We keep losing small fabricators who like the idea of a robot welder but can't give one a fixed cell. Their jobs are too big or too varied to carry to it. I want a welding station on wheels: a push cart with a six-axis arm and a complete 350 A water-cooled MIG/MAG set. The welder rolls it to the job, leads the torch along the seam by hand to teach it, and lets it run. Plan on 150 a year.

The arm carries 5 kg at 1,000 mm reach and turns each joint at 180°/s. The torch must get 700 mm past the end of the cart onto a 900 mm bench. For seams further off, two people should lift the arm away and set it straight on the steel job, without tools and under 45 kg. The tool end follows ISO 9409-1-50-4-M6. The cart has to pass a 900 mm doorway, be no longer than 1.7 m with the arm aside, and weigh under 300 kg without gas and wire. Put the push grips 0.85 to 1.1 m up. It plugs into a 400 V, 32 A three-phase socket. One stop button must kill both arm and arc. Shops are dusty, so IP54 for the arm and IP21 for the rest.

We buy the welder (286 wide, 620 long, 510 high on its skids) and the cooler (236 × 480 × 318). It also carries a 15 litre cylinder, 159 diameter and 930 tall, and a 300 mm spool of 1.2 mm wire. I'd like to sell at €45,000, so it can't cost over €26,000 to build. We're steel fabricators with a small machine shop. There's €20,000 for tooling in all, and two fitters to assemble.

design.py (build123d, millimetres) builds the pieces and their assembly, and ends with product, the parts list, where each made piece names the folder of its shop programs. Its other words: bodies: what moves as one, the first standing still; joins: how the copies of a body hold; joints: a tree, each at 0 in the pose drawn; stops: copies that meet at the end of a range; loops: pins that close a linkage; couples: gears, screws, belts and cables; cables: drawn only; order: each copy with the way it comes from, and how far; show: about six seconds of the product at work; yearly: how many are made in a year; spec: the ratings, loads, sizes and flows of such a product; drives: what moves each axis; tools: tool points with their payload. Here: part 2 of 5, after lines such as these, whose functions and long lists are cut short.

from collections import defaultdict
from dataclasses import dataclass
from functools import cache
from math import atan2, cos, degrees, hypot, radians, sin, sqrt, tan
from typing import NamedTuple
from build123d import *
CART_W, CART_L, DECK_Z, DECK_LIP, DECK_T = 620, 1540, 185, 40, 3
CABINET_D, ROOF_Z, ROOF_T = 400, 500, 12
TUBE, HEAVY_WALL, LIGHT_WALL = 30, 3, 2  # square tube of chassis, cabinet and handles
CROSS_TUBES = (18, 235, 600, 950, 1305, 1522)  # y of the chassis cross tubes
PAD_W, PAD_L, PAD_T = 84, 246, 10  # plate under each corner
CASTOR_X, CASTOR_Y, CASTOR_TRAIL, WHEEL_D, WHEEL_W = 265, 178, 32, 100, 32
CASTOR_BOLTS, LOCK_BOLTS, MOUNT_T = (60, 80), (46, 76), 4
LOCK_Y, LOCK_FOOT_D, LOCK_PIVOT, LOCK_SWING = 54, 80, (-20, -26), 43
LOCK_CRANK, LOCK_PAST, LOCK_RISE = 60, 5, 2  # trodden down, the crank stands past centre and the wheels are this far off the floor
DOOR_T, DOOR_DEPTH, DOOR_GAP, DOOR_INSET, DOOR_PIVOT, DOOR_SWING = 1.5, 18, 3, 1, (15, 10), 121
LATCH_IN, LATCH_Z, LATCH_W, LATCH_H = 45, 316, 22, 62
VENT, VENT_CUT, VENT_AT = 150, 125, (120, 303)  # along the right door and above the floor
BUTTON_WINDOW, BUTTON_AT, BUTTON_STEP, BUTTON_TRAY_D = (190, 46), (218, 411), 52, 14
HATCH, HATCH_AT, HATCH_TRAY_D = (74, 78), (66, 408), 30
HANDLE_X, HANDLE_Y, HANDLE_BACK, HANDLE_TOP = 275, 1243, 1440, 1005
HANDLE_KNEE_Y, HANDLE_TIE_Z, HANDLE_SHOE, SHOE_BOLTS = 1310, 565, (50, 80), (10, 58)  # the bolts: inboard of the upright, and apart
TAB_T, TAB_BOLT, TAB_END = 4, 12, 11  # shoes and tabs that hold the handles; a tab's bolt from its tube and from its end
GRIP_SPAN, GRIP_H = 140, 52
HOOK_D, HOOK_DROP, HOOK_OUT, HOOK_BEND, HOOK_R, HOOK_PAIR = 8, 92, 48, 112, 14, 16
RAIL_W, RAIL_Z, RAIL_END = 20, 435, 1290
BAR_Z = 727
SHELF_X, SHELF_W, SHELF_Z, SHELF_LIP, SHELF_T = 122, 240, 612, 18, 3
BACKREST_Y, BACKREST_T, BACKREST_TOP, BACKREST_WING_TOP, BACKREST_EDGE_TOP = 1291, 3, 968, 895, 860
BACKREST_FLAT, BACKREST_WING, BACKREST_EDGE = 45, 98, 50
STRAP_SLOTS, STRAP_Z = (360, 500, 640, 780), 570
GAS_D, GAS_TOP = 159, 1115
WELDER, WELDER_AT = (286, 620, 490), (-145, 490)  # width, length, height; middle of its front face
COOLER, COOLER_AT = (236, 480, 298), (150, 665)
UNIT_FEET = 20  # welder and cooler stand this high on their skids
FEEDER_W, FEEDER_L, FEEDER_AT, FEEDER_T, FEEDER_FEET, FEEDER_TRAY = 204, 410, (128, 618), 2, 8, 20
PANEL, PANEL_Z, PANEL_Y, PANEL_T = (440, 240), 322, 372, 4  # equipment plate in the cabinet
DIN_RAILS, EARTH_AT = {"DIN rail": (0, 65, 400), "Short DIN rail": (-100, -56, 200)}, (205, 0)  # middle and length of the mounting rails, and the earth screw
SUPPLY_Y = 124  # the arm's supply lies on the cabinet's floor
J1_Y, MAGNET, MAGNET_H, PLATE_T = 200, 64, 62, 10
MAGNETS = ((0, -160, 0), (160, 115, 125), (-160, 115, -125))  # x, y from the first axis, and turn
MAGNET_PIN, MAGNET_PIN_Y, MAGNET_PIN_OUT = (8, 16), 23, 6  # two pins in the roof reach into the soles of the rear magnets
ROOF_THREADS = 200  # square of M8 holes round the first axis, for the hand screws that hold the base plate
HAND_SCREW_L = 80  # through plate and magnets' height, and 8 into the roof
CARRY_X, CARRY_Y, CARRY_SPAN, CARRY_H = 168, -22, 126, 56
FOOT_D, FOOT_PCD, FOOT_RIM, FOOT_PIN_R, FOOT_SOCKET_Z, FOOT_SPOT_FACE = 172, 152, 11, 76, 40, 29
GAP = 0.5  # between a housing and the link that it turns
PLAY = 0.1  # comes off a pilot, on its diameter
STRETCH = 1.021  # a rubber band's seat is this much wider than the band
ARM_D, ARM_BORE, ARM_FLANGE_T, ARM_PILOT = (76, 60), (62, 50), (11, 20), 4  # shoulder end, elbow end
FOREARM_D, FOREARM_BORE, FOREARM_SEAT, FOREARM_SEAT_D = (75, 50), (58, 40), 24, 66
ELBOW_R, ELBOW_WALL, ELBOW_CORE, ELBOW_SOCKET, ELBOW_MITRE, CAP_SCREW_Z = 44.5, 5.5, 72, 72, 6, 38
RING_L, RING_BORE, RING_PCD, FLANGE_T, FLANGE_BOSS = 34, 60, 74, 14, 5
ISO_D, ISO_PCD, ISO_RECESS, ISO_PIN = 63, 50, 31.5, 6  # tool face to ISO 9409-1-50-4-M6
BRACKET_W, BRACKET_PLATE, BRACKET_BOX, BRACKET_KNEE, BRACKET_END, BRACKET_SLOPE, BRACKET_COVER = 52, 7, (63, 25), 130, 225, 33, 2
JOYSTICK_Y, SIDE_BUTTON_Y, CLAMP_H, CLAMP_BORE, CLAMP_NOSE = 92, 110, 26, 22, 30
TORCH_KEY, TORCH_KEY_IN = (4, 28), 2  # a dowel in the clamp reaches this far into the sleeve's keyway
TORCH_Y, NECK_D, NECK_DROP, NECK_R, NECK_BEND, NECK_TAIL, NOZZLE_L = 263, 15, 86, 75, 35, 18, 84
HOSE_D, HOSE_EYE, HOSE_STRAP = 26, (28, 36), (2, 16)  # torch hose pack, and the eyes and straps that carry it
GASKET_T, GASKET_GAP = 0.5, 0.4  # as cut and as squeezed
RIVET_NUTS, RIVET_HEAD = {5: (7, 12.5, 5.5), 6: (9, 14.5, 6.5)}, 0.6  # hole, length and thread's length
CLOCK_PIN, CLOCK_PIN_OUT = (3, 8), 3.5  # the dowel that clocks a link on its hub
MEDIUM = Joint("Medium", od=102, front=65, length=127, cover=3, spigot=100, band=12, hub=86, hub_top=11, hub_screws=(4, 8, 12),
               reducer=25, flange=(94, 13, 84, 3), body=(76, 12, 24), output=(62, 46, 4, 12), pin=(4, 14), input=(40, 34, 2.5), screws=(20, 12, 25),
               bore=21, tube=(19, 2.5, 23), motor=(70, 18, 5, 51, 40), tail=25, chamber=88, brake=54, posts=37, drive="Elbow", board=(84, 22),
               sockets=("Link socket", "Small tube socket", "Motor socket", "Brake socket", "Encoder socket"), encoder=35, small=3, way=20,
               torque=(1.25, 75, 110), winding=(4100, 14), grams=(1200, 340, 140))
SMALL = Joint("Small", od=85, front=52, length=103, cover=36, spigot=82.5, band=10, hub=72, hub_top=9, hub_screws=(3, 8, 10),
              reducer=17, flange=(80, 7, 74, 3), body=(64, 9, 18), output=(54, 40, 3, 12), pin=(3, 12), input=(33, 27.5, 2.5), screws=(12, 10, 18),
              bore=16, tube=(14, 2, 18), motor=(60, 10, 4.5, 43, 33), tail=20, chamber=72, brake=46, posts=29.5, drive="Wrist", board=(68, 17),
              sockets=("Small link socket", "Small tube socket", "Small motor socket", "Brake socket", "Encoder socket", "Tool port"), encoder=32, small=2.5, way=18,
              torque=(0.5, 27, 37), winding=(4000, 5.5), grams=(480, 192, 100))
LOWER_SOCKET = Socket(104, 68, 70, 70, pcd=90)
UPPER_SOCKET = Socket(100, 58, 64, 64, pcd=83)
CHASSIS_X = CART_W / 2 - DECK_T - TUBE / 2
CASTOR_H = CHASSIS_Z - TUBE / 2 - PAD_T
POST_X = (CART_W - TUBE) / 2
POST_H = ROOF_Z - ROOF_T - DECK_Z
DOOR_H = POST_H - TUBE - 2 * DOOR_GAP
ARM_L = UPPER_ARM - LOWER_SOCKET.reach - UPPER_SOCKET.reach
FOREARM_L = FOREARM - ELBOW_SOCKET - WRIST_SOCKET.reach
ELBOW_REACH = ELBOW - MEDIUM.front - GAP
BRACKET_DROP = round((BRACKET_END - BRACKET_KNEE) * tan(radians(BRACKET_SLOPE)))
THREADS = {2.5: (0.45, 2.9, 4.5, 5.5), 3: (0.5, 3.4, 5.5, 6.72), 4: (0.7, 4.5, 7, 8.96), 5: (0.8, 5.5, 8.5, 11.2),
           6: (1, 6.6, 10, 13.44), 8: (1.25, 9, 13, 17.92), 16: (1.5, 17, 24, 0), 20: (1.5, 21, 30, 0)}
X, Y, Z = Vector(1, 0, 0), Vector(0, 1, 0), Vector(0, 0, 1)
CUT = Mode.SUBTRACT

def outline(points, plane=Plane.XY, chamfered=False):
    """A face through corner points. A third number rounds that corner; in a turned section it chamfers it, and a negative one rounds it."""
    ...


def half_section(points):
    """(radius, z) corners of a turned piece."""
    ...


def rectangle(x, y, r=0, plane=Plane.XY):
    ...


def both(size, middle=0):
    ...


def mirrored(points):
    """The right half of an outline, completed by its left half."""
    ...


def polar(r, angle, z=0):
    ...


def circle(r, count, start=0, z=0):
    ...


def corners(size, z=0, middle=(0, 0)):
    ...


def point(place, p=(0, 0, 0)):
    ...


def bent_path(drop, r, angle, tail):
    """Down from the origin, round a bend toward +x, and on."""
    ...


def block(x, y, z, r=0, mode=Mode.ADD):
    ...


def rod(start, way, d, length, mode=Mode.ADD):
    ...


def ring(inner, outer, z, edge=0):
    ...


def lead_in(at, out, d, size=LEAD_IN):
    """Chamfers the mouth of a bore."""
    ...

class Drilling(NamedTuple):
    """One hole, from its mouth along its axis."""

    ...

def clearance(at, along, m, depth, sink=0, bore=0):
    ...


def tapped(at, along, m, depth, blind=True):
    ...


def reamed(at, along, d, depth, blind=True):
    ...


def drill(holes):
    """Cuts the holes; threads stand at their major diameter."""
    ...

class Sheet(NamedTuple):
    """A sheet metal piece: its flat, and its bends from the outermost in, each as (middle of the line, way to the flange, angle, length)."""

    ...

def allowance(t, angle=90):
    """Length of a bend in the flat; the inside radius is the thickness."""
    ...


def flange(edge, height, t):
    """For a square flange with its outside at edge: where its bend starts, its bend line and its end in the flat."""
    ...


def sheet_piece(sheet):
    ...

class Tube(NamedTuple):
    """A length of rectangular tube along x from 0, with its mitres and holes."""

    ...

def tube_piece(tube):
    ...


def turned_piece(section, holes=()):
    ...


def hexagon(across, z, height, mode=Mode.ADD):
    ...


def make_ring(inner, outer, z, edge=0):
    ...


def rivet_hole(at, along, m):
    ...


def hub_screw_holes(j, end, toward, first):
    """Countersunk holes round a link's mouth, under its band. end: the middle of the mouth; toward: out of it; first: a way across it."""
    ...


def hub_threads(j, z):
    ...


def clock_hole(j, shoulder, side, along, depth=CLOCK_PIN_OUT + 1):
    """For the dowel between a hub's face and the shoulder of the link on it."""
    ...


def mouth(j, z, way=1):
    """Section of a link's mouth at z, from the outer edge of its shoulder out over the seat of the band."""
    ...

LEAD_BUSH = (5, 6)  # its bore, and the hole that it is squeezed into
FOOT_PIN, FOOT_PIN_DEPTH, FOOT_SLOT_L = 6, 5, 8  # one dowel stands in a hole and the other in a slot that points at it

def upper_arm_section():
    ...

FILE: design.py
def upper_arm_holes():
    return ([clearance(p, -Z, 5, ARM_FLANGE_T[0], sink=THREADS[5][3] + 0.1) for p in circle(LOWER_SOCKET.pcd / 2, 8, 22.5, ARM_FLANGE_T[0])]
            + [clearance(p, Z, 5, ARM_FLANGE_T[1], sink=THREADS[5][3] + 0.1) for p in circle(UPPER_SOCKET.pcd / 2, 8, 22.5, ARM_L - ARM_FLANGE_T[1])]
            + [reamed((0, LOWER_SOCKET.pcd / 2, 0), Z, 6, 6), reamed((0, -UPPER_SOCKET.pcd / 2, ARM_L), -Z, 6, 6)])


def make_upper_arm():
    return turned_piece(upper_arm_section(), upper_arm_holes())


def make_arm_band():
    return make_ring(round((UPPER_SOCKET.d - 3) / STRETCH, 1), UPPER_SOCKET.d + 1, (ARM_L - ARM_FLANGE_T[1], ARM_L))


def elbow_body(wall):
    """The bend, with the elbow's axis along x and the forearm toward -y; with a wall, the room inside it."""
    r, neck = ELBOW_R - wall, (FOREARM_D[0] / 2 + 0.5, FOREARM_BORE[0] / 2)[wall > 0]
    barrel = MEDIUM.spigot / 2 - wall
    ends = [(barrel, ELBOW_REACH)] if not wall else [(barrel, ELBOW_REACH - 26), (ELBOW_CORE / 2, ELBOW_REACH - 18), (ELBOW_CORE / 2, ELBOW_REACH)]
    waist = [(r - 0.5, 50, -10), (neck + 0.7, 59, -10)] if not wall else [(r - 1, 32), (neck, 44)]
    with BuildPart() as bend:
        Sphere(r, rotation=(0, 90, -45))
        revolve(Plane(origin=(0, 0, 0), z_dir=-X, x_dir=-Y) * half_section([(0, 0), (r - 0.4, 0), (barrel, 48, 0 if wall else -60), *ends, (0, ELBOW_REACH)]), Axis.X)
        revolve(Plane(origin=(0, 0, 0), z_dir=-Y, x_dir=-X) * half_section([(0, 0), (r - 0.2, 0), *waist, (neck, ELBOW_SOCKET), (0, ELBOW_SOCKET)]), Axis.Y)
    return bend.part


MITRE = Plane(polar(ELBOW_MITRE, 45), x_dir=Z, z_dir=polar(1, 45))


def elbow_room():
    with BuildPart() as room:
        add(elbow_body(ELBOW_WALL))
        for side in (1, -1):  # bosses for the cap's screws
            add(MITRE * Solid.make_cone(5, 6, 14, Plane((side * (CAP_SCREW_Z + 0.5), 0, -13))), mode=CUT)
    return room.part


def forearm_pins():
    """The bonded forearm is also held by four screws."""
    ways = [Z.rotate(Axis.Y, 45 + 90 * k) for k in range(4)]
    return [clearance(w * (FOREARM_D[0] / 2 + 0.8) - Y * (ELBOW_SOCKET - 7), -w, 3, 5.3, sink=THREADS[3][3] + 0.7) for w in ways]


def forearm_dowel():
    """From below through elbow and forearm: it sets the wrist's axis parallel to the elbow's."""
    return reamed((0, 7 - ELBOW_SOCKET, -FOREARM_D[0] / 2 - 0.8), Z, CLOCK_PIN[0], 5.3, False)


def elbow_holes():
    return (hub_screw_holes(MEDIUM, -X * ELBOW_REACH, -X, Z) + forearm_pins() + [forearm_dowel(), clock_hole(MEDIUM, X * (MEDIUM.hub_top - GAP - ELBOW_REACH), Y, X)]
            + [tapped(MITRE.from_local_coords((x, 0, 0)), -MITRE.z_dir, 3, 7) for x in both(2 * CAP_SCREW_Z)])


def make_elbow():
    with BuildPart() as elbow:
        add(elbow_body(0))
        add(elbow_room(), mode=CUT)
        split(bisect_by=MITRE, keep=Keep.BOTTOM)
        rod(-X * ELBOW_REACH, X, MEDIUM.hub, MEDIUM.hub_top - GAP, CUT)
        with BuildSketch(Plane.YZ.offset(-ELBOW_REACH)):
            Circle(MEDIUM.spigot / 2 + 1)
            Circle(MEDIUM.band_seat / 2, mode=CUT)
        extrude(amount=MEDIUM.band, mode=CUT)
        rod(-Y * ELBOW_SOCKET, Y, FOREARM_SEAT_D, FOREARM_SEAT + 0.5, CUT)
        lead_in(-X * ELBOW_REACH, -X, MEDIUM.hub)
        lead_in(-Y * ELBOW_SOCKET, -Y, FOREARM_SEAT_D)
        drill(elbow_holes())
    return elbow.part


def cap_holes():
    return [clearance(MITRE.from_local_coords((x, 0, 25)), -MITRE.z_dir, 3, 25, bore=20) for x in both(2 * CAP_SCREW_Z)]


def make_elbow_cap():
    with BuildPart() as cap:
        add(elbow_body(0))
        add(elbow_body(3), mode=CUT)
        for x in both(2 * CAP_SCREW_Z - 3):
            add(MITRE * Solid.make_cylinder(5, 13, Plane((x, 0, -1))))
        split(bisect_by=MITRE.offset(GASKET_GAP), keep=Keep.TOP)
        drill(cap_holes())
    return cap.part


def cap_gasket_sheet():
    with BuildSketch() as flat:
        add(MITRE.offset(GASKET_GAP).to_local_coords(make_elbow_cap().faces().filter_by(MITRE).sort_by(SortBy.AREA)[-1]))
        fillet([v for v in flat.face().inner_wires().sort_by(SortBy.LENGTH)[-1].vertices() if abs(v.X) > CAP_SCREW_Z + 2 and abs(v.Y) < 5], 0.8)  # beside the bosses
    return Sheet(flat.sketch, GASKET_T)


def make_cap_gasket():
    return sheet_piece(cap_gasket_sheet())


def forearm_bore():
    wide, narrow = FOREARM_BORE[0] / 2 - 1, FOREARM_BORE[1] / 2
    return [(wide, -FOREARM_SEAT), (wide, 80), (narrow, FOREARM_L - 14), (narrow, FOREARM_L + SMALL.hub_top - GAP)]


def forearm_section():
    seat, hub, end = (FOREARM_SEAT_D - PLAY) / 2, (SMALL.hub - PLAY) / 2, FOREARM_L + SMALL.hub_top - GAP
    return half_section([(seat, -FOREARM_SEAT, 0.8), (seat, 0), (FOREARM_D[0] / 2, 0), (FOREARM_D[1] / 2, FOREARM_L - 14, -8),
                         (SMALL.spigot / 2, FOREARM_L - 5), (SMALL.spigot / 2, FOREARM_L - GAP), (hub, FOREARM_L - GAP), (hub, end, 0.6), *reversed(forearm_bore())])


def forearm_holes():
    return (hub_threads(SMALL, FOREARM_L + SMALL.screw_z - GAP) + [tapped(w * FOREARM_SEAT_D / 2 - Z * 7, -w, 3, 5, False) for w in circle(1, 4, 45)]
            + [reamed((-FOREARM_SEAT_D / 2, 0, -7), X, CLOCK_PIN[0], 5, False), clock_hole(SMALL, Z * (FOREARM_L + SMALL.hub_top - GAP), X, -Z, CLOCK_PIN[1] - CLOCK_PIN_OUT + 0.5)])


def make_forearm():
    return turned_piece(forearm_section(), forearm_holes())


def tool_ring_section():
    r = SMALL.od / 2
    return half_section([(RING_BORE / 2, SMALL.hub_top), *mouth(SMALL, GAP, -1), (r, GAP + SMALL.band, 0.4), (r, RING_L, 0.4), (RING_BORE / 2, RING_L, 0.5)])


def ring_fittings():
    """The drag button and the tool socket, each in a spot-faced hole."""
    return [tapped(w * SMALL.od / 2 + Z * 20, -w, 8, (SMALL.od - RING_BORE) / 2, False)._replace(bore=(12, 2)) for w in (-X, Y)]


def tool_ring_holes():
    return (hub_screw_holes(SMALL, Z * GAP, -Z, X) + ring_fittings() + [tapped(p, -Z, 4, 9) for p in circle(RING_PCD / 2, 6, 30, RING_L)]
            + [clock_hole(SMALL, Z * SMALL.hub_top, Y, Z), reamed((RING_PCD / 2, 0, RING_L), -Z, SMALL.pin[0], SMALL.pin[1] / 2 + 0.5)])


def make_tool_ring():
    return turned_piece(tool_ring_section(), tool_ring_holes())


def make_ring_fitting(head):
    with BuildPart() as fitting:
        rod((0, 0, 0), -Z, 8, 13)
        revolve(half_section([(0, 0), (5.5, 0), (5.5, 3), (4.2, 3), (4.2, head, -1), (0, head)]), Axis.Z)
    return fitting.part


def tool_flange_section():
    r, face, pilot = SMALL.od / 2, FLANGE_T + FLANGE_BOSS, RING_BORE / 2 - 0.02
    return half_section([(0, 2), (27, 2), (27, -3), (pilot, -3, 0.6), (pilot, 0), (r, 0, 0.4), (r, FLANGE_T, 1), (ISO_D / 2, FLANGE_T), (ISO_D / 2, face, 0.5),
                         (ISO_RECESS / 2, face, 0.5), (ISO_RECESS / 2, face - 6), (0, face - 6)])


def tool_flange_holes():
    face = FLANGE_T + FLANGE_BOSS
    return ([clearance(p, -Z, 4, FLANGE_T, bore=5) for p in circle(RING_PCD / 2, 6, 30, FLANGE_T)] + [tapped(p, -Z, 6, 11) for p in circle(ISO_PCD / 2, 4, 45, face)]
            + [reamed((ISO_PCD / 2, 0, face), -Z, ISO_PIN, 7), reamed((-RING_PCD / 2, 0, 0), Z, SMALL.pin_head, SMALL.pin[1] / 2)])


def make_tool_flange():
    return turned_piece(tool_flange_section(), tool_flange_holes())


# ---------------------------------------------------------------- Teaching bracket and torch; z = 0 is the tool face, the torch lies toward -y

SLOPE = Plane((0, -BRACKET_KNEE, 0), x_dir=X, z_dir=Z.rotate(Axis.X, BRACKET_SLOPE))
BRACKET_SIDE = Plane.YZ.offset(BRACKET_COVER - BRACKET_W / 2)
TOOL_LEAD, SLOPE_LEADS = Vector(19, -75, 0), (-28, -62)  # where the leads from tool socket, display and keypad go in
CLAMP_Z = -BRACKET_DROP - CLAMP_H / 2
COVER_SCREWS = ((-BRACKET_BOX[0] - 4.5, -BRACKET_BOX[1] / 2), (-BRACKET_END + 14, -BRACKET_DROP + 1))


def bracket_side(tongue=True):
    y, z = BRACKET_BOX
    tail = [(27, 0), (27, -BRACKET_PLATE), (-y, -BRACKET_PLATE, 6)] if tongue else [(-y, 0)]
    return outline([*tail, (-y, -z, 2), (-BRACKET_KNEE + 2, -z, 10), (-BRACKET_END, -BRACKET_DROP - CLAMP_H), (-BRACKET_END, -BRACKET_DROP), (-BRACKET_KNEE, 0)], BRACKET_SIDE)


def bracket_pocket():
    """Room for the joystick and the key interface."""
    y, z = BRACKET_BOX
    run = BRACKET_END - BRACKET_KNEE - 22
    drop = run * tan(radians(BRACKET_SLOPE))
    return outline([(-y - 8, -4, 5.5), (-y - 8, 3 - z, 5.5), (-BRACKET_KNEE + 1, 3 - z), (-BRACKET_KNEE + 1 - run, 3 - z - drop, 5.5),
                    (-BRACKET_KNEE + 1 - run, -4.5 - drop, 5.5), (-BRACKET_KNEE + 1, -4, 10)], BRACKET_SIDE)


def side_button():
    return tapped((BRACKET_W / 2, -SIDE_BUTTON_Y, -BRACKET_BOX[1] / 2), -X, 8, 3, False)


def bracket_holes():
    return ([clearance((p.X, p.Y, -BRACKET_PLATE), Z, 6, BRACKET_PLATE, sink=THREADS[6][3] + 0.2) for p in circle(ISO_PCD / 2, 4, 45)]
            + [reamed((0, -ISO_PCD / 2, 0), -Z, ISO_PIN, 4.3), Drilling(Vector(0, -JOYSTICK_Y, 0), -Z, 22.5, 4), Drilling(TOOL_LEAD, -Z, LEAD_BUSH[1], 9)]
            + [Drilling(SLOPE.from_local_coords((0, y, 0)), -SLOPE.z_dir, 6, 4) for y in SLOPE_LEADS]
            + [tapped((x, -BRACKET_END, CLAMP_Z), Y, 4, 10) for x in both(38)] + [tapped(BRACKET_SIDE.from_local_coords(p), X, 3, 7) for p in COVER_SCREWS] + [side_button()])


def make_teaching_bracket():
    with BuildPart() as bracket:
        extrude(bracket_side(), BRACKET_W - BRACKET_COVER, dir=X)
        extrude(bracket_pocket(), BRACKET_W - BRACKET_COVER - 3, dir=X, mode=CUT)
        drill(bracket_holes())
    return bracket.part


def bracket_cover_sheet():
    with BuildSketch() as flat:
        add(BRACKET_SIDE.to_local_coords(bracket_side(False)))
        with Locations(*COVER_SCREWS):
            Circle(THREADS[3][1] / 2, mode=CUT)
    return Sheet(flat.sketch, BRACKET_COVER)


def make_bracket_cover():
    return sheet_piece(bracket_cover_sheet())


def clamp_outline():
    """About the torch's axis, with its top on z = 0."""
    back = TORCH_Y - BRACKET_END
    return outline(mirrored([(BRACKET_W / 2, back), (BRACKET_W / 2, -5, 1), (CLAMP_NOSE / 2, -5, 5.5), (CLAMP_NOSE / 2, -36, 6)]), Plane.XY.offset(-CLAMP_H))


CLAMP_LEVER = Vector(-CLAMP_NOSE / 2, -26, -CLAMP_H / 2)


def clamp_holes():
    back, levels = TORCH_Y - BRACKET_END, both(13, -CLAMP_H / 2)
    return ([Drilling(Vector(x, -11, -CLAMP_H / 2), Y, 4.5, back + 11, bore=(7.5, back - 1)) for x in both(38)]
            + [clearance((CLAMP_NOSE / 2, -17, z), -X, 4, CLAMP_NOSE / 2, bore=3) for z in levels] + [tapped((-CLAMP_NOSE / 2, -17, z), X, 4, CLAMP_NOSE / 2 - 1, False) for z in levels]
            + [clearance(CLAMP_LEVER, X, 4, CLAMP_NOSE / 2), tapped(CLAMP_LEVER + X * CLAMP_NOSE, -X, 4, CLAMP_NOSE / 2 - 1, False)]
            + [reamed((0, back, -CLAMP_H / 2), -Y, TORCH_KEY[0], back - CLAMP_BORE / 2, False)])


def make_torch_clamp():
    with BuildPart() as clamp:
        extrude(clamp_outline(), CLAMP_H)
        rod((0, 0, 0), -Z, CLAMP_BORE, CLAMP_H, CUT)
        block(both(2), (-40, 0), (-CLAMP_H, 0), mode=CUT)
        drill(clamp_holes())
    return clamp.part


def make_clamp_lever():
    with BuildPart() as lever:
        revolve(half_section([(0, -28), (2, -28, 0.4), (2, 0), (6, 0), (6, 18, -2), (0, 18)]), Axis.Z)
        rod((0, 0, 12), Vector(0, 24, 14), 7, 26)
        with Locations((0, 24, 26)):
            Sphere(8)
    return lever.part


NOZZLE = Plane(Vector(0, NECK_R, -NECK_DROP) + Vector(0, -NECK_R, 0).rotate(Axis.X, NECK_BEND) + Vector(0, 0, -NECK_TAIL).rotate(Axis.X, NECK_BEND),
               x_dir=X, z_dir=-Z.rotate(Axis.X, NECK_BEND))


def tip_thread():
    return [tapped(NOZZLE.origin, -NOZZLE.z_dir, 8, 10, False)]


def make_torch_neck():
    with BuildPart() as neck:
        with BuildSketch():
            Circle(NECK_D / 2)
            Circle(3, mode=CUT)  # liner and gas
        sweep(path=Plane.YZ * bent_path(NECK_DROP, NECK_R, NECK_BEND, NECK_TAIL))
        ring(6, 12, (0, 14))  # threaded into the handle
        drill(tip_thread())
    return neck.part


def make_torch_sleeve():
    with BuildPart() as sleeve:
        ring(NECK_D, CLAMP_BORE, (-CLAMP_H, 0), 0.4)
        block(both(TORCH_KEY[0] + 0.02), (CLAMP_BORE / 2 - TORCH_KEY_IN - 0.2, CLAMP_BORE), (-CLAMP_H, 3 - CLAMP_H / 2), mode=CUT)  # keyway
    return sleeve.part


def make_nozzle_insulator():
    """Screws onto the tip's holder, and keeps the nozzle off both it and the neck."""
    return turned_piece(half_section([(6, 0), (9, 0), (9, 3), (8, 3), (8, 24, 0.4), (6, 24)]))


def make_gas_nozzle():
    return turned_piece(half_section([(8, 3), (9.2, 3), (10, 14), (11.5, 16), (11.5, 22), (10.5, 23), (10.5, 62), (9, NOZZLE_L, 0.4), (8, NOZZLE_L), (9, 62), (9, 24), (8, 24)]))


def make_contact_tip():
    with BuildPart() as tip:
        revolve(half_section([(3, -8), (4, -8), (4, 0), (6, 0), (6, 46), (4, 48), (4, 74), (2.5, NOZZLE_L - 2), (0.7, NOZZLE_L - 2), (0.7, 46), (3, 44)]), Axis.Z)
        rod((-7, 0, 34), X, 2.5, 14, CUT)  # gas ports
    return tip.part


def make_torch_handle():
    rows = ((0, 19, 21), (10, 22, 24), (28, 22, 25), (55, 20, 23), (85, 22, 25), (110, 21, 24), (125, 18, 21))  # z, half width, half depth
    with BuildPart() as handle:
        for z, w, d in rows:
            with BuildSketch(Plane((0, -6, z))):
                Ellipse(w, d)
        loft()
        extrude(outline([(12, 48), (34, 74, 2), (20, 84, 2), (12, 84)], Plane.YZ), 7, both=True)  # trigger
        for z in (14, 100):
            rod((19, -10, z), X, 7, 5, CUT)  # screws of the shells
        rod((0, 0, 0), Z, 6, 125, CUT)
        rod((0, 0, 0), Z, 12, 16, CUT)
    return handle.part


def make_torch_tail():
    ribs = [p for z in range(128, 196, 6) for p in ((15.5, z), (15.5, z + 4), (14.3, z + 4.5), (14.3, z + 5.5))]
    with BuildPart() as tail:
        revolve(half_section([(HOSE_D / 2, 125), (15.5, 125), *ribs, (15.5, 200), (15.5, 210, 1), (HOSE_D / 2, 210)]), Axis.Z)
    return tail.part


def eye_reach(d):
    return d / 2 + HOSE_STRAP[0] + HOSE_EYE[0] / 2 + 2


def make_hose_holder(d):
    """A strap round a diameter d, and on its -x side an eye that the hose pack slides in. The eye opens at its outer side, where two lugs latch."""
    (t, w), rim = HOSE_STRAP, -eye_reach(d) - HOSE_EYE[1] / 2
    with BuildPart() as holder:
        ring(d, d + 2 * t, both(w))
        rod((-eye_reach(d), -7, 0), Y, HOSE_EYE[1], 14)
        block((rim - 7, rim + 2), both(14), both(9), 1)
        rod((-eye_reach(d), -7, 0), Y, HOSE_EYE[0], 14, CUT)
        block((rim - 8, -eye_reach(d)), both(16), both(0.6), mode=CUT)
        rod((rim - 3.5, 0, -6), Z, 3, 12)  # the latch's stud
        rod((0, 0, -20), Z, d, 40, CUT)
    return holder.part


def make_joystick_base():
    with BuildPart() as base:
        revolve(half_section([(0, -18), (11, -18), (11, 0), (23, 0), (23, 5, 0.8), (0, 5)]), Axis.Z)
    return base.part


def make_joystick_boot():
    return turned_piece(half_section([(0, 5), (24, 5), (24, 13, -3), (13, 16), (17, 22, -1.5), (8, 26), (12, 31, -1.5), (4, 35), (4, 41), (13.5, 42, -1.5), (11.5, 64, -4), (0, 64)]))


def make_side_button():
    return turned_piece(half_section([(0, -5), (4, -5), (4, 0), (7, 0), (7, 1.5, 0.6), (5, 1.5), (5, 3, -1), (0, 3)]))


def make_display():
    with BuildPart() as display:
        block(both(32), (-45, -11), (0, 1.5), 2)
    return display.part


def make_keypad():
    with BuildPart() as keypad:
        block(both(44), (-110, -50), (0, 0.8), 3)
        with Locations(*[(x, y, 0.8) for x in both(20) for y in (-58, -72, -86)]):
            Cylinder(5, 3, align=(Align.CENTER, Align.CENTER, Align.MIN))
    return keypad.part


def make_arc_key():
    return turned_piece(half_section([(0, 0.8), (6, 0.8), (6, 6, -1.5), (0, 6)]))


def make_key_interface():
    with BuildPart() as module:
        block((-12, BRACKET_W / 2 - 3), (-66, -18), (-15, -9), 1)
    return module.part


# ---------------------------------------------------------------- Magnetic base

def magnet_place(x, y, turn):
    return Location((x, y, 0), (0, 0, turn))


def magnet_threads():
    return [tapped((x, 0, 0), -Z, 8, 12) for x in both(46)]


def carry_spots(z):
    return corners((2 * CARRY_X, CARRY_SPAN), z, (0, CARRY_Y))


def hand_screw_spots(z, middle=(0, 0)):
    return corners((ROOF_THREADS, ROOF_THREADS), z, middle)


def base_plate_sheet():
    with BuildSketch() as flat:
        add(outline(mirrored([(60, -196, 12), (78, -150, 30), (190, -112, 14), (190, 58, 30), (218, 122, 12), (168, 182, 12), (84, 126, 40)])))
        with Locations(*[m[:2] for m in MAGNETS]):
            Circle(11, mode=CUT)
    screws = [(magnet_place(*m) * Pos(h.at)).position + Z * PLATE_T for m in MAGNETS for h in magnet_threads()]
    holes = ([clearance(p, -Z, 8, PLATE_T, sink=THREADS[8][3] + 0.1) for p in screws] + [clearance(p, -Z, 6, PLATE_T) for p in carry_spots(PLATE_T)]
             + [tapped(p, -Z, 8, PLATE_T, False) for p in circle(FOOT_PCD / 2, 4, 45, PLATE_T)] + [reamed(p, -Z, FOOT_PIN, 6.3) for p in circle(FOOT_PIN_R, 2, 0, PLATE_T)]
             + [clearance(p, -Z, 8, PLATE_T) for p in hand_screw_spots(PLATE_T)])
    return Sheet(flat.sketch, PLATE_T, holes=holes)


def make_base_plate():
    return sheet_piece(base_plate_sheet())


def make_magnet_body():
    with BuildPart() as magnet:
        block(both(MAGNET), both(MAGNET), (-MAGNET_H, 0), 10)
        rod((0, 0, 0), -Z, 12.2, 20, CUT)
        rod((0, 0, -15.9), -Z, 30.4, 34.2, CUT)
        drill(magnet_threads() + [Drilling(Vector(0, MAGNET_PIN_Y, -MAGNET_H), Z, MAGNET_PIN[0] + 0.1, MAGNET_PIN_OUT + 1, True, sink=MAGNET_PIN[0] + 2)])
    return magnet.part


def make_magnet_switch():
    with BuildPart() as switch:
        revolve(half_section([(0, -50), (15, -50), (15, -16), (6, -16), (6, 0.5), (8.5, 0.5), (8.5, PLATE_T + 18), (10, PLATE_T + 20), (10, PLATE_T + 32, -3), (0, PLATE_T + 32)]), Axis.Z)
        drill(lever_thread())
    return switch.part


def lever_thread():
    return [tapped((0, -10, PLATE_T + 25), Y, 6, 11)]


def make_magnet_lever():
    return turned_piece(half_section([(0, -9), (3, -9, 0.5), (3, 0), (4, 0), (4, 24, -2), (0, 24)]))


def make_hand_screw():
    """Its star grip stands on the base plate's face z = 0."""
    with BuildPart() as screw:
        revolve(half_section([(0, -HAND_SCREW_L), (4, -HAND_SCREW_L, 0.8), (4, 0), (9, 0), (9, 8), (20, 8, -2), (20, 24, -3), (0, 24)]), Axis.Z)
        for p in circle(24, 6, 0, 7):
            rod(p, Z, 14, 20, CUT)
    return screw.part


def grip_threads(span):
    return [tapped((x, 0, 0), Z, 6, 13) for x in both(span)]


def make_grip(span, height):
    """A bow handle along x, standing on z = 0."""
    out, inner = span / 2 + 8, span / 2 - 8
    with BuildPart() as grip:
        extrude(outline(mirrored([(inner, height - 13, 6), (inner, 0), (out, 0), (out, height, 16)]), Plane.XZ), 10, both=True)
        fillet([e for e in grip.edges() if abs(e.center().Y) > 9.9 and e.center().Z > 0.1], 3)
        drill(grip_threads(span))
    return grip.part


# ---------------------------------------------------------------- Chassis

def skid_spots(size, at=(0, 0), z=0):
    return corners((size[0] - 70, size[1] - 80), z, (at[0], at[1] + size[1] / 2))


DOORS = (Plane((-POST_X + TUBE / 2, 0, DECK_Z), X, -Y), Plane((CART_W / 2, TUBE, DECK_Z), Y, X), Plane((-CART_W / 2, CABINET_D - TUBE, DECK_Z), -Y, -X))  # each opening's lower left corner
OPENINGS = (CART_W - 2 * TUBE, CABINET_D - 2 * TUBE, CABINET_D - 2 * TUBE)
PIVOTS = [door.from_local_coords((DOOR_PIVOT[0], 0, -DOOR_PIVOT[1])) for door in DOORS]


def deck_sheet():
    """A tray about its own middle, lips down."""
    (x0, x1, x2), (y0, y1, y2) = flange(CART_W / 2, DECK_LIP, DECK_T), flange(CART_L / 2, DECK_LIP, DECK_T)
    with BuildSketch() as flat:
        Rectangle(2 * x2, 2 * y0)
        Rectangle(2 * x0, 2 * y2)
        with Locations(*[p - Y * CART_L / 2 for p in skid_spots(WELDER, WELDER_AT) + skid_spots(COOLER, COOLER_AT)]):
            Circle(5, mode=CUT)
        with Locations(*[Vector(p.X, p.Y - CART_L / 2) for p in shoe_bolts()]):
            Circle(THREADS[6][1] / 2, mode=CUT)
    holes = [rivet_hole((p.X, p.Y - CART_L / 2, DECK_T), -Z, 5) for p in PIVOTS]
    holes += [tapped(p + Y * (SUPPLY_Y - CART_L / 2), -Z, 4, DECK_T, False) for p in unit_screws("Bus supply", DECK_T)]
    return Sheet(flat.sketch, DECK_T, [(w * x1, w, -90, 2 * y0) for w in (X, -X)] + [(w * y1, w, -90, 2 * x0) for w in (Y, -Y)], holes)


def make_deck():
    return sheet_piece(deck_sheet())


def long_tube():
    """The side doors' rivet nuts stand in holes of these; each tube has the holes for either side."""
    return Tube(CART_L - 4 * DECK_T, holes=[Drilling(Vector(p.Y - 2 * DECK_T, (CHASSIS_X - abs(p.X)) * (1 if p.X > 0 else -1), TUBE / 2), -Z, 10, HEAVY_WALL + 1, True) for p in PIVOTS[1:]])


def make_long_tube():
    return tube_piece(long_tube())


def cross_tube():
    half = CHASSIS_X - TUBE / 2
    return Tube(2 * half, holes=[Drilling(Vector(PIVOTS[0].X + half, PIVOTS[0].Y - CROSS_TUBES[0], TUBE / 2), -Z, 10, HEAVY_WALL + 1, True)])  # also its vent


def make_cross_tube():
    return tube_piece(cross_tube())


PAD_Y = DECK_T + 1 + PAD_L / 2


def pad_sheet():
    with BuildSketch() as flat:
        RectangleRounded(PAD_W, PAD_L, 4)
    spots = corners(CASTOR_BOLTS, 0, (0, CASTOR_Y - PAD_Y)) + corners(LOCK_BOLTS, 0, (0, LOCK_Y - PAD_Y))
    return Sheet(flat.sketch, PAD_T, holes=[tapped(p, Z, 8, PAD_T, False) for p in spots])


def make_castor_pad():
    return sheet_piece(pad_sheet())


def mount_holes(bolts):
    return [clearance(p, Z, 8, MOUNT_T) for p in corners(bolts, -MOUNT_T)]


def make_castor_plate():
    with BuildPart() as plate:
        block(both(CASTOR_BOLTS[0] + 20), both(CASTOR_BOLTS[1] + 20), (-MOUNT_T, 0), 8)
        revolve(half_section([(0, 0), (34, 0), (34, -12), (8, -12), (8, -18.2), (13, -18.2), (13, -22), (0, -22)]), Axis.Z)  # race and king pin
        drill(mount_holes(CASTOR_BOLTS))
    return plate.part


AXLE = Vector(0, -CASTOR_TRAIL, WHEEL_D / 2 + LOCK_RISE - CASTOR_H)


def make_castor_fork():
    cheek = [(28, -14), (24, -44, 20), (AXLE.Y + 10, AXLE.Z - 14, 10), (AXLE.Y - 18, AXLE.Z - 14, 10), (-36, -30, 10), (-28, -14)]
    with BuildPart() as fork:
        ring(16.3, 72, (-18, -12.1))
        for x in (WHEEL_W / 2 + 2, -WHEEL_W / 2 - 6):
            extrude(outline(cheek, Plane.YZ.offset(x)), 4)
        rod(AXLE - X * (WHEEL_W / 2 + 7), X, 12, WHEEL_W + 14)
    return fork.part


def make_castor_wheel():
    r, w = WHEEL_D / 2, WHEEL_W / 2
    side = [(6.1, w + 1.8), (14, w + 1.8), (16, w - 8), (r - 14, w - 8), (r - 12, w), (r, w, -5)]
    return turned_piece(half_section([*side, *((p[0], -p[1], *p[2:]) for p in reversed(side))]))


def lock_pin(swing):
    """The pedal's crank pin, which runs in a level slot of the stem."""
    angle = radians(swing - LOCK_PAST)
    return Vector(LOCK_PIVOT[0] + LOCK_CRANK * sin(angle), 0, LOCK_PIVOT[1] - LOCK_CRANK * cos(angle))


LOCK_LIFT, CROSSHEAD_H = lock_pin(LOCK_SWING).Z - lock_pin(0).Z, 18


def make_lock_body():
    with BuildPart() as body:
        block(both(LOCK_BOLTS[0] + 24), both(LOCK_BOLTS[1] + 20), (-MOUNT_T, 0), 8)
        ring(28.3, 38, (lock_pin(LOCK_SWING).Z + CROSSHEAD_H / 2 + 0.05, -MOUNT_T))
        block((LOCK_PIVOT[0] - 9, -16), both(38), (LOCK_PIVOT[1] - 9, -MOUNT_T))
        rod((LOCK_PIVOT[0], -26, LOCK_PIVOT[1]), Y, 8, 52)
        drill(mount_holes(LOCK_BOLTS))
    return body.part


def make_lock_pedal():
    x, z = LOCK_PIVOT
    cheek = [(x + 12, z + 10, 10), (x - 28, z + 10, 16), (x - 36, -72, 34), (-20, -106, 26), (40, -100, 40), (112, -66), (112, -59), (58, -59), (30, -74, 16), (4, -70, 10), (-14, -56, 12), (x + 12, z - 14, 10)]
    with BuildPart() as pedal:
        for y in (24, -20):
            extrude(outline(cheek, Plane.XZ.offset(-y)), 4)
        block((60, 120), both(58), (-61, -56), 4)
        with Locations(*[(x, y, -56) for x in range(68, 116, 11) for y in range(-21, 22, 14)]):
            Box(5, 8, 3)  # tread
        rod(lock_pin(0) - Y * 25, Y, 8, 50)
        rod((x, -30, z), Y, 8.2, 60, CUT)
    return pedal.part

def make_lock_stem():
    """The cart's weight presses the crank pin into the slot's end, so the pedal stays down."""
    pin, far = lock_pin(0), lock_pin(LOCK_SWING).X + 1
    with BuildPart() as stem:
        rod((0, 0, -20), -Z, 28, CASTOR_H - 20 - 17)
        block((pin.X - 9, far + 9), both(39), both(CROSSHEAD_H, pin.Z), 2)
        extrude(rectangle((pin.X - 4.03, far + 4), both(8.1, pin.Z), 4, Plane.XZ), 20, both=True, mode=CUT)
    return stem.part


def make_lock_foot():
    r = LOCK_FOOT_D / 2
    return turned_piece(half_section([(0, -CASTOR_H), (r, -CASTOR_H, -2), (r, 7 - CASTOR_H, -4), (18, 17 - CASTOR_H), (0, 17 - CASTOR_H)]))


# ---------------------------------------------------------------- Cabinet

def post_tube():
    return Tube(POST_H)


def make_post():
    return tube_piece(post_tube())


SHELF_SCREWS = both(SHELF_W - 70, SHELF_X)
RAIL_TOP_Z = ROOF_Z - ROOF_T - TUBE / 2


def top_rail(door):
    """Over a door, running the way the door does, with the hole of its upper pivot."""
    return Tube(OPENINGS[door], holes=[rivet_hole((DOOR_PIVOT[0], DOOR_PIVOT[1] - TUBE / 2, -TUBE / 2), Z, 5)])


def make_front_rail():
    return tube_piece(top_rail(0))


def make_side_top_rail():
    return tube_piece(top_rail(1))


def rear_rail():
    return Tube(OPENINGS[0], holes=[rivet_hole((x + OPENINGS[0] / 2, TUBE / 2, 0), -Y, 6) for x in SHELF_SCREWS])


def make_rear_rail():
    return tube_piece(rear_rail())


def post_plug_sheet():
    with BuildSketch() as flat:
        RectangleRounded(TUBE - 2 * HEAVY_WALL - 0.2, TUBE - 2 * HEAVY_WALL - 0.2, 1.5)
    return Sheet(flat.sketch, PAD_T, holes=[tapped((0, 0, PAD_T), -Z, 8, PAD_T, False)])


def make_post_plug():
    return sheet_piece(post_plug_sheet())


def roof_screws():
    return [clearance(p, -Z, 8, ROOF_T, sink=THREADS[8][3] + 0.1) for p in corners((CART_W - TUBE, CABINET_D - TUBE), ROOF_T)]


def roof_pins():
    """They take the first axis's torque off the magnets' friction, and bring the base back to its taught place."""
    return [reamed(point(magnet_place(*m), (0, MAGNET_PIN_Y, ROOF_T)) + Y * (J1_Y - CABINET_D / 2), -Z, MAGNET_PIN[0], ROOF_T, False) for m in MAGNETS[1:]]


def roof_sheet():
    with BuildSketch() as flat:
        RectangleRounded(CART_W, CABINET_D, 4)
    for_arm = [tapped(p, -Z, 8, ROOF_T, False) for p in hand_screw_spots(ROOF_T, (0, J1_Y - CABINET_D / 2))]
    return Sheet(flat.sketch, ROOF_T, holes=roof_screws() + roof_pins() + for_arm)


def make_roof():
    return sheet_piece(roof_sheet())


GLANDS = {"mains": (-260, 250, 25), "welder": (-248, 320, 25), "arm": (-248, 430, 25), "signal": (-248, 375, 16)}  # x, z and thread in the rear wall


def rear_wall_sheet():
    with BuildSketch() as flat:
        add(rectangle(both(OPENINGS[0]), (DECK_Z, RAIL_TOP_Z - TUBE / 2)))
        for x, z, d in GLANDS.values():
            with Locations((x, z)):
                Circle(d / 2 + 0.2, mode=CUT)
        with Locations(*[(-150, z) for z in range(396, 450, 12)]):  # air outlet
            SlotOverall(110, 5, mode=CUT)
    return Sheet(flat.sketch, 2)


def make_rear_wall():
    return sheet_piece(rear_wall_sheet())


def make_gland(d, cable):
    with BuildPart() as gland:
        rod((0, 0, 0), -Z, d, 9)
        hexagon(d + 5, 0, 5)
        revolve(half_section([(0, 5), (d / 2 + 1, 5), (d / 2 + 1, 22, -4), (0, 22)]), Axis.Z)
        rod((0, 0, -10), Z, cable + 0.4, 40, CUT)
    return gland.part


def door_sheet(door):
    """A pan seen from outside, its outer face on z = DOOR_T; x and y count from the opening's lower left corner."""
    w, middle = OPENINGS[door] - 2 * DOOR_GAP, Vector(OPENINGS[door] / 2, DOOR_GAP + DOOR_H / 2)
    (x0, x1, x2), (y0, y1, y2) = flange(w / 2, DOOR_DEPTH, DOOR_T), flange(DOOR_H / 2, DOOR_DEPTH, DOOR_T)
    with BuildSketch() as flat:
        with Locations(middle):
            Rectangle(2 * x2, 2 * y0)
            Rectangle(2 * x0, 2 * y2)
        with Locations((OPENINGS[door] - LATCH_IN, LATCH_Z - DECK_Z)):
            RectangleRounded(LATCH_W - 3.8, LATCH_H - 3.8, 1, mode=CUT)
        if door == 1:
            with Locations((VENT_AT[0], VENT_AT[1] - DECK_Z)):
                RectangleRounded(VENT_CUT + 0.4, VENT_CUT + 0.4, 2, mode=CUT)
            with Locations((BUTTON_AT[0], BUTTON_AT[1] - DECK_Z)):
                RectangleRounded(*BUTTON_WINDOW, 2, mode=CUT)
        if door == 2:
            with Locations((HATCH_AT[0], HATCH_AT[1] - DECK_Z)):
                RectangleRounded(*HATCH, 2, mode=CUT)
            with Locations((HATCH_AT[0] - 10, HATCH_AT[1] - DECK_Z - HATCH[1] / 2 - 13)):
                SlotOverall(30, 5, mode=CUT)
    pin_z = DOOR_T + DOOR_INSET - DOOR_PIVOT[1]
    holes = [Drilling(Vector(DOOR_PIVOT[0], DOOR_GAP, pin_z), Y, 8.5, DOOR_T), Drilling(Vector(DOOR_PIVOT[0], DOOR_GAP + DOOR_H, pin_z), -Y, 8.5, DOOR_T)]
    return Sheet(flat.sketch, DOOR_T, [(middle + v * x1, v, -90, 2 * y0) for v in (X, -X)] + [(middle + v * y1, v, -90, 2 * x0) for v in (Y, -Y)], holes)


def make_front_door():
    return sheet_piece(door_sheet(0))


def make_right_door():
    return sheet_piece(door_sheet(1))


def make_left_door():
    return sheet_piece(door_sheet(2))


def tray_sheet(size, depth, buttons=()):
    """An open box behind a door's window, its floor on z = 0."""
    (x0, x1, x2), (y0, y1, y2) = (flange(v / 2 + 2.5, depth, DOOR_T) for v in size)
    with BuildSketch() as flat:
        Rectangle(2 * x2, 2 * y0)
        Rectangle(2 * x0, 2 * y2)
        for x, y, d in buttons:
            with Locations((x, y)):
                Circle(d / 2, mode=CUT)
    return Sheet(flat.sketch, DOOR_T, [(v * y1, v, 90, 2 * x0) for v in (Y, -Y)] + [(v * x1, v, 90, 2 * y0) for v in (X, -X)])


BUTTONS = [-60 + k * BUTTON_STEP for k in range(3)]


def button_tray_sheet():
    return tray_sheet(BUTTON_WINDOW, BUTTON_TRAY_D, [(x, 0, 22.4) for x in BUTTONS])


PENDANT_AT = (0, -10)  # socket for the teach pendant


def hatch_tray_sheet():
    return tray_sheet(HATCH, HATCH_TRAY_D, [(*PENDANT_AT, 16.4)])


def make_pendant_socket():
    with BuildPart() as socket:
        rod((0, 0, 0), -Z, 16, 9)
        hexagon(20, 0, 3)
        rod((0, 0, 3), Z, 18, 12)  # its plug
    return socket.part


def make_earth_tab():
    with BuildPart() as tab:
        rod((0, 0, 0), Z, 8, 1)
        block(both(6.3), both(0.8), (1, 12))
    return tab.part


def make_button_tray():
    return sheet_piece(button_tray_sheet())


def make_hatch_tray():
    return sheet_piece(hatch_tray_sheet())


def door_stop_sheet():
    with BuildSketch() as flat:
        add(rectangle((-12, 0), both(40), 1))
    return Sheet(flat.sketch, 3)


def make_door_stop():
    return sheet_piece(door_stop_sheet())


PIVOT_SLEEVE = 8


def make_pivot_sleeve():
    return make_ring(5.3, 8, (0, PIVOT_SLEEVE), 0.2)


def make_latch_body():
    """On the door's outer face z = 0; it snaps into its cut-out."""
    with BuildPart() as latch:
        block(both(LATCH_W), both(LATCH_H), (0, 2.5), 2)
        block(both(LATCH_W - 4), both(LATCH_H - 4), (-16, 0), 1)
        for y in both(LATCH_H - 24):
            extrude(outline(mirrored([(LATCH_W / 2 - 1.3, -DOOR_T), (LATCH_W / 2 - 2.2, -7)]), Plane.XZ.offset(y)), 5, both=True)  # barbs
        block(both(LATCH_W - 9), (-LATCH_H / 2 + 5, -10), (-3, 3), 1, CUT)  # finger recess
        rod((0, 0, 3), -Z, 10.2, 20, CUT)
    return latch.part


TONGUE_Z = DOOR_INSET - TUBE - 3.6  # the tongue lies behind the post


def latch_thread():
    return [tapped((0, 0, TONGUE_Z + 0.2), Z, 4, 8)]


def make_latch_spindle():
    with BuildPart() as spindle:
        rod((0, 0, 2.5), -Z, 10, -TONGUE_Z - 0.5)
        rod((0, 0, -16.1), -Z, 14, 3)
        block(both(7), both(7), (TONGUE_Z + 0.2, TONGUE_Z + 3))
        block(both(1.5), both(7), (0, 3), mode=CUT)  # key slot
        drill(latch_thread())
    return spindle.part


def make_latch_tongue():
    with BuildPart() as tongue:
        block((-8, LATCH_IN + 8), both(16), (TONGUE_Z, TONGUE_Z + 3), 4)
        block(both(7.1), both(7.1), (TONGUE_Z, TONGUE_Z + 3), mode=CUT)
    return tongue.part


def make_filter_fan():
    with BuildPart() as fan:
        block(both(VENT), both(VENT), (0, 5), 4)
        block(both(VENT_CUT), both(VENT_CUT), (-DOOR_T, 0), 2)
        block(both(VENT_CUT + 3), both(VENT_CUT + 3), (-DOOR_T - 2, -DOOR_T), 2)  # its catches
        block(both(120), both(120), (-45, -DOOR_T), 6)
        rod((0, 0, -46), Z, 114, 49, CUT)
        rod((0, 0, -45), Z, 44, 30)
        block(both(118), both(5), (-45, -41))
        for k in range(11):
            y = -VENT / 2 + 6 + 12.8 * k
            extrude(outline([(y + 1.5, 5), (y, 12), (y + 2, 12), (y + 11, 5)], Plane.YZ), VENT / 2 - 3, both=True)  # louvres
            if 0 < k < 10:
                block(both(90), (y - 1.8, y + 1.5), (2, 5), mode=CUT)
    return fan.part


def make_button(head):
    """For a 22 mm hole; its panel's face is z = 0."""
    with BuildPart() as button:
        revolve(half_section([(0, -40), (9.5, -40, 1), (9.5, -12), (11, -12), (11, 0), (15, 0), (15, 7, 1), (13, 7), (13, head, -2.5), (0, head)]), Axis.Z)
    return button.part


# ---- Inside the cabinet; z = 0 is the equipment plate's face

# Rail, x, width, height and depth; the contactors stand in pairs
RAIL_UNITS = {"Control breaker": ("DIN rail", -181, 18, 86, 72), "Mains filter": ("DIN rail", -144, 50, 86, 70), "Logic supply": ("DIN rail", -96, 40, 90, 100),
              "Safety relay": ("DIN rail", -61, 23, 99, 110), "Contactor": ("DIN rail", -19, 55, 90, 96), "Arm fuse": ("DIN rail", 87, 35, 96, 74),
              "Brake shunt": ("DIN rail", 133, 50, 90, 90), "Earth terminals": ("DIN rail", 176, 30, 50, 40),
              "Main breaker": ("Short DIN rail", -165, 54, 86, 72), "Welder contactor": ("Short DIN rail", -106, 55, 90, 96)}
PAIRED = ("Contactor", "Welder contactor")
BOXED_UNITS, CONTROLLER_AT = {"Bus supply": (326, 107, 41), "Controller": (170, 110, 60)}, (108, -56)


def unit_screws(name, z=0):
    return [Vector(x, 0, z) for x in both(BOXED_UNITS[name][0] + 12)]


def rail_screws(name, z=0):
    return [Vector(x, 0, z) for x in both(DIN_RAILS[name][2] - 12)]


def equipment_plate_sheet():
    with BuildSketch() as flat:
        RectangleRounded(*PANEL, 5)
        with Locations(*corners((PANEL[0] - 24, PANEL[1] - 20))):
            Circle(THREADS[6][1] / 2, mode=CUT)
    spots = [Vector(EARTH_AT)] + [p + Vector(DIN_RAILS[n][:2]) for n in DIN_RAILS for p in rail_screws(n)] + [p + Vector(CONTROLLER_AT) for p in unit_screws("Controller")]
    return Sheet(flat.sketch, PANEL_T, holes=[tapped(p + Z * PANEL_T, -Z, 4, PANEL_T, False) for p in spots])


def make_equipment_plate():
    return sheet_piece(equipment_plate_sheet())


def make_earth_lug():
    with BuildPart() as lug:
        ring(4.3, 9, (0, 1))
        block(both(4), (3, 9), (0, 1))
        rod((0, 8, 2.4), Y, 4.8, 8)
    return lug.part


WALL_Y = CABINET_D - 4


def spacer_thread():
    return [tapped((0, 0, WALL_Y - PANEL_Y - PANEL_T), -Z, 6, 12)]


def make_weld_spacer():
    with BuildPart() as spacer:
        rod((0, 0, 0), Z, 14, WALL_Y - PANEL_Y - PANEL_T)
        drill(spacer_thread())
    return spacer.part


def make_din_rail(name):
    with BuildPart() as rail:  # TH35-7.5 to EN 60715
        extrude(outline(mirrored([(13.5, 0), (13.5, 6.5), (17.5, 6.5), (17.5, 7.5), (12.5, 7.5), (12.5, 1)]), Plane.YZ), DIN_RAILS[name][2] / 2, both=True)
        drill([clearance(p, -Z, 4, 1) for p in rail_screws(name, 1)])
    return rail.part


def make_rail_unit(name):
    w, h, d = RAIL_UNITS[name][2:]
    with BuildPart() as unit:
        block(both(w), both(h), (4.5, d - 14), 1)
        block(both(w), both(min(45, h - 20)), (d - 14, d), 1)
        block(both(w + 2), both(35), (6.5, 7.5), mode=CUT)  # claws on the rail
        block(both(w + 2), both(33.8), (4, 6.5), mode=CUT)
        block(both(w - 10), both(8), (d, d + 4))  # lever or lamps
    return unit.part


def make_boxed_unit(name):
    w, h, d = BOXED_UNITS[name]
    with BuildPart() as unit:
        block(both(w), both(h), (0, d), 2)
        block(both(w + 24), both(40), (0, 2), 2)
        for k in range(-4, 5):
            block(both(5, k * 16), (-h / 2 + 10, 10), (d - 2, d), mode=CUT)  # vents
        block(both(w - 20), (h / 2 - 26, h / 2 - 10), (d, d + 8))  # terminals
        drill([clearance(p, -Z, 4, 2) for p in unit_screws(name, 2)])
    return unit.part


# ---------------------------------------------------------------- Handles, rails, shelf and backrest

SHOE_Z = DECK_Z + TAB_T
RAIL_BOLTS, BAR_BOLTS = (both(TUBE + 2 * TAB_BOLT, z) for z in (RAIL_Z, BAR_Z))
HANDLE_PATH = [Vector(0, HANDLE_Y, SHOE_Z), Vector(0, HANDLE_Y, HANDLE_TOP - TUBE / 2), Vector(0, HANDLE_KNEE_Y, HANDLE_TOP - TUBE / 2),
               Vector(0, HANDLE_BACK, HANDLE_TOP - TUBE / 2 - HANDLE_BACK + HANDLE_KNEE_Y), Vector(0, HANDLE_BACK, SHOE_Z)]


def handle_tube(k):
    length, mitres = (HANDLE_PATH[k + 1] - HANDLE_PATH[k]).length, (0, 45, 22.5, 22.5, 0)
    holes = [Drilling(Vector(x, side * TUBE / 2, 0), -Y * side, d, LIGHT_WALL) for x in both(GRIP_SPAN, length / 2) for side, d in ((1, 7), (-1, 12)) if k == 2]  # the grip's screws go in through the wider ones
    holes += [clearance((z - SHOE_Z, 0, TUBE / 2), -Z, 6, TUBE) for z in RAIL_BOLTS + BAR_BOLTS if k == 0]
    return Tube(length, LIGHT_WALL, mitres=(-mitres[k], mitres[k + 1]), holes=holes)


def make_front_upright():
    return tube_piece(handle_tube(0))


def make_handle_top():
    return tube_piece(handle_tube(1))


def make_handle_slope():
    return tube_piece(handle_tube(2))


def make_rear_upright():
    return tube_piece(handle_tube(3))


def handle_tie():
    return Tube(HANDLE_BACK - HANDLE_Y - TUBE, LIGHT_WALL)


def make_handle_tie():
    return tube_piece(handle_tie())


def shoe_bolts():
    return [p for y in (HANDLE_Y, HANDLE_BACK) for p in corners((2 * (HANDLE_X - SHOE_BOLTS[0]), SHOE_BOLTS[1]), SHOE_Z, (0, y))]


def shoe_sheet():
    """The right one; the left one is turned round."""
    with BuildSketch() as flat:
        RectangleRounded(*HANDLE_SHOE, 4)
        Circle(4, mode=CUT)
        with Locations(*[(-SHOE_BOLTS[0], y) for y in both(SHOE_BOLTS[1])]):
            Circle(THREADS[6][1] / 2, mode=CUT)
    return Sheet(flat.sketch, TAB_T)


def make_handle_shoe():
    return sheet_piece(shoe_sheet())


def rail_tab_sheet():
    with BuildSketch() as flat:
        add(outline(mirrored([(TUBE / 2, 0), (TUBE / 2, TAB_BOLT + TAB_END, 4)])))
        with Locations((0, TAB_BOLT)):
            Circle(THREADS[6][1] / 2, mode=CUT)
    return Sheet(flat.sketch, TAB_T)


def make_rail_tab():
    return sheet_piece(rail_tab_sheet())


def bar_plate_sheet():
    with BuildSketch() as flat:
        RectangleRounded(TUBE, TUBE + 2 * (TAB_BOLT + TAB_END), 4)
        with Locations(*[(0, z - BAR_Z) for z in BAR_BOLTS]):
            Circle(THREADS[6][1] / 2, mode=CUT)
    return Sheet(flat.sketch, TAB_T)


def make_bar_plate():
    return sheet_piece(bar_plate_sheet())


def make_cable_hook():
    with BuildPart() as hook:
        with BuildSketch():
            Circle(HOOK_D / 2)
        sweep(path=Plane.XZ * bent_path(HOOK_DROP, HOOK_R, HOOK_BEND, HOOK_OUT))
    return hook.part


def side_rail():
    return Tube(RAIL_END - CABINET_D, LIGHT_WALL, RAIL_W)


def make_side_rail():
    return tube_piece(side_rail())


def make_rail_plug():
    with BuildPart() as plug:
        block(both(RAIL_W), both(TUBE), (0, 3), 3)
        block(both(RAIL_W - 2 * LIGHT_WALL), both(TUBE - 2 * LIGHT_WALL), (-12, 0), 1)
    return plug.part


def cross_bar():
    half = HANDLE_X - TUBE / 2 - TAB_T
    return Tube(2 * half, holes=[rivet_hole((x + half, -TUBE / 2, 0), Y, 6) for x in SHELF_SCREWS])


def make_cross_bar():
    return tube_piece(cross_bar())


def backrest_stay():
    return Tube(BACKREST_Y - HANDLE_Y - TUBE / 2, LIGHT_WALL)


def make_backrest_stay():
    return tube_piece(backrest_stay())


SHELF_L = HANDLE_Y - TUBE / 2 - CABINET_D - 2 * RIVET_HEAD
SHELF_ORIGIN = Vector(SHELF_X, CABINET_D + RIVET_HEAD + SHELF_L / 2, SHELF_Z - SHELF_T)
FEEDER_ORIGIN = Vector(*FEEDER_AT, SHELF_Z + FEEDER_FEET)


def feeder_feet(z=0):
    return corners((FEEDER_W - 54, FEEDER_L - 110), z, (0, FEEDER_L / 2 + 5))


def shelf_sheet():
    """About its own middle: lips and front leg down, back up."""
    t, leg, back = SHELF_T, SHELF_Z - RAIL_TOP_Z + 12, BAR_Z + 16 - SHELF_Z + SHELF_T
    (x0, x1, x2), (y0, y1, front), rear = flange(SHELF_W / 2, SHELF_LIP + 4, t), flange(SHELF_L / 2, leg, t), flange(SHELF_L / 2, back, t)[2]
    with BuildSketch() as flat:
        Rectangle(2 * x2, 2 * y0)
        add(rectangle(both(2 * x0), (-front, rear), 3))
        with Locations(*[(x - SHELF_X, y) for x in SHELF_SCREWS for y in (12 - front, rear - 16)]):
            Circle(3.6, mode=CUT)
        with Locations(*[tuple(p + FEEDER_ORIGIN - SHELF_ORIGIN)[:2] for p in feeder_feet()]):
            Circle(3.6, mode=CUT)
    return Sheet(flat.sketch, t, [(w * x1, w, -90, 2 * y0) for w in (X, -X)] + [(-Y * y1, -Y, -90, 2 * x0), (Y * y1, Y, 90, 2 * x0)])


def make_shelf():
    return sheet_piece(shelf_sheet())


def backrest_stations():
    """Across the flat from its middle: both sides of the first bend, both sides of the second, the edge."""
    a = BACKREST_FLAT - 2
    b = a + allowance(BACKREST_T, 45)
    c = b + BACKREST_WING
    return a, b, c, c + allowance(BACKREST_T, 45), c + allowance(BACKREST_T, 45) + BACKREST_EDGE


def backrest_sheet():
    """Seen from the cylinder; y is the height above the floor."""
    a, b, c, d, e = backrest_stations()
    with BuildSketch() as flat:
        add(outline(mirrored([(e, DECK_Z), (e, BACKREST_EDGE_TOP, 6), (d + 1, BACKREST_WING_TOP), (c - 1, BACKREST_WING_TOP), (b + 1, BACKREST_TOP)])))
        for z in ((240, 400), (500, 690)):
            for side in (1, -1):
                add(rectangle(both(BACKREST_WING - 32, side * (b + c) / 2), z, 14), mode=CUT)
        with Locations(*[(side * (d + x), z) for side in (1, -1) for x in (18, 36) for z in STRAP_SLOTS]):
            SlotOverall(50, 6, rotation=90, mode=CUT)
    mid = (BACKREST_TOP + DECK_Z) / 2
    bends = [(w * x + Y * mid, w, 45, BACKREST_TOP - DECK_Z) for x in ((c + d) / 2, (a + b) / 2) for w in (X, -X)]
    return Sheet(flat.sketch, BACKREST_T, bends, [clearance((w.X * STRAP_X, STRAP_Z, STRAP_Y), -w, 6, BACKREST_T) for w in (X, -X)])


STRAP_X = BACKREST_FLAT - 2 + BACKREST_WING * sqrt(0.5) + 2 * BACKREST_T  # outside of the backrest's edges
STRAP_Y = BACKREST_WING * sqrt(0.5) + 2 * BACKREST_T + 27
GAS_Y = BACKREST_Y + BACKREST_T + GAS_D / 2


def make_backrest():
    return sheet_piece(backrest_sheet())


def strap_holes():
    return [clearance((w.X * (STRAP_X + 2), BACKREST_Y + STRAP_Y - GAS_Y, 0), -w, 6, 2) for w in (X, -X)]


def make_strap():
    """About the cylinder's axis; its run behind the cylinder."""
    start, edge, r = BACKREST_Y + STRAP_Y - GAS_Y - 12, BACKREST_Y + STRAP_Y - GAS_Y + BACKREST_EDGE - 27, GAS_D / 2
    slant = degrees(atan2(edge, STRAP_X)) + degrees(atan2(sqrt(STRAP_X**2 + edge**2 - r**2), r))
    apex = r / sin(radians(slant))
    inner = [(STRAP_X, start), (STRAP_X, edge), (0, apex, r), (-STRAP_X, edge), (-STRAP_X, start)]
    corner = edge + 2 * tan(radians(slant / 2))
    outer = [(-STRAP_X - 2, start), (-STRAP_X - 2, corner), (0, (r + 2) / sin(radians(slant)), r + 2), (STRAP_X + 2, corner), (STRAP_X + 2, start)]
    with BuildPart() as strap:
        extrude(outline(inner + outer), 19, both=True)
        block(both(40), (r + 1, r + 12), both(44), 2)  # cam buckle
        drill(strap_holes())
    return strap.part


def make_gas_cylinder():
    r, top = GAS_D / 2, GAS_TOP - DECK_Z
    return turned_piece(half_section([(0, 0), (r, 0, -10), (r, top - 14, -62), (16, top - 14), (16, top), (0, top)]))


def make_gas_valve():
    """Valve and regulator."""
    with BuildPart() as valve:
        revolve(half_section([(0, 0), (11, 0), (11, 18), (4, 18), (4, 21), (15, 21), (15, 27, -3), (0, 27)]), Axis.Z)
        rod((0, 0, 9), Y, 12, 40)
        rod((0, 34, 9), Y, 22, 22)
    return valve.part


# ---------------------------------------------------------------- Welding set; each box from the middle of its front face, on the deck

def skid_threads(size):
    return [tapped(p, Z, 8, UNIT_FEET, False) for p in skid_spots(size)]
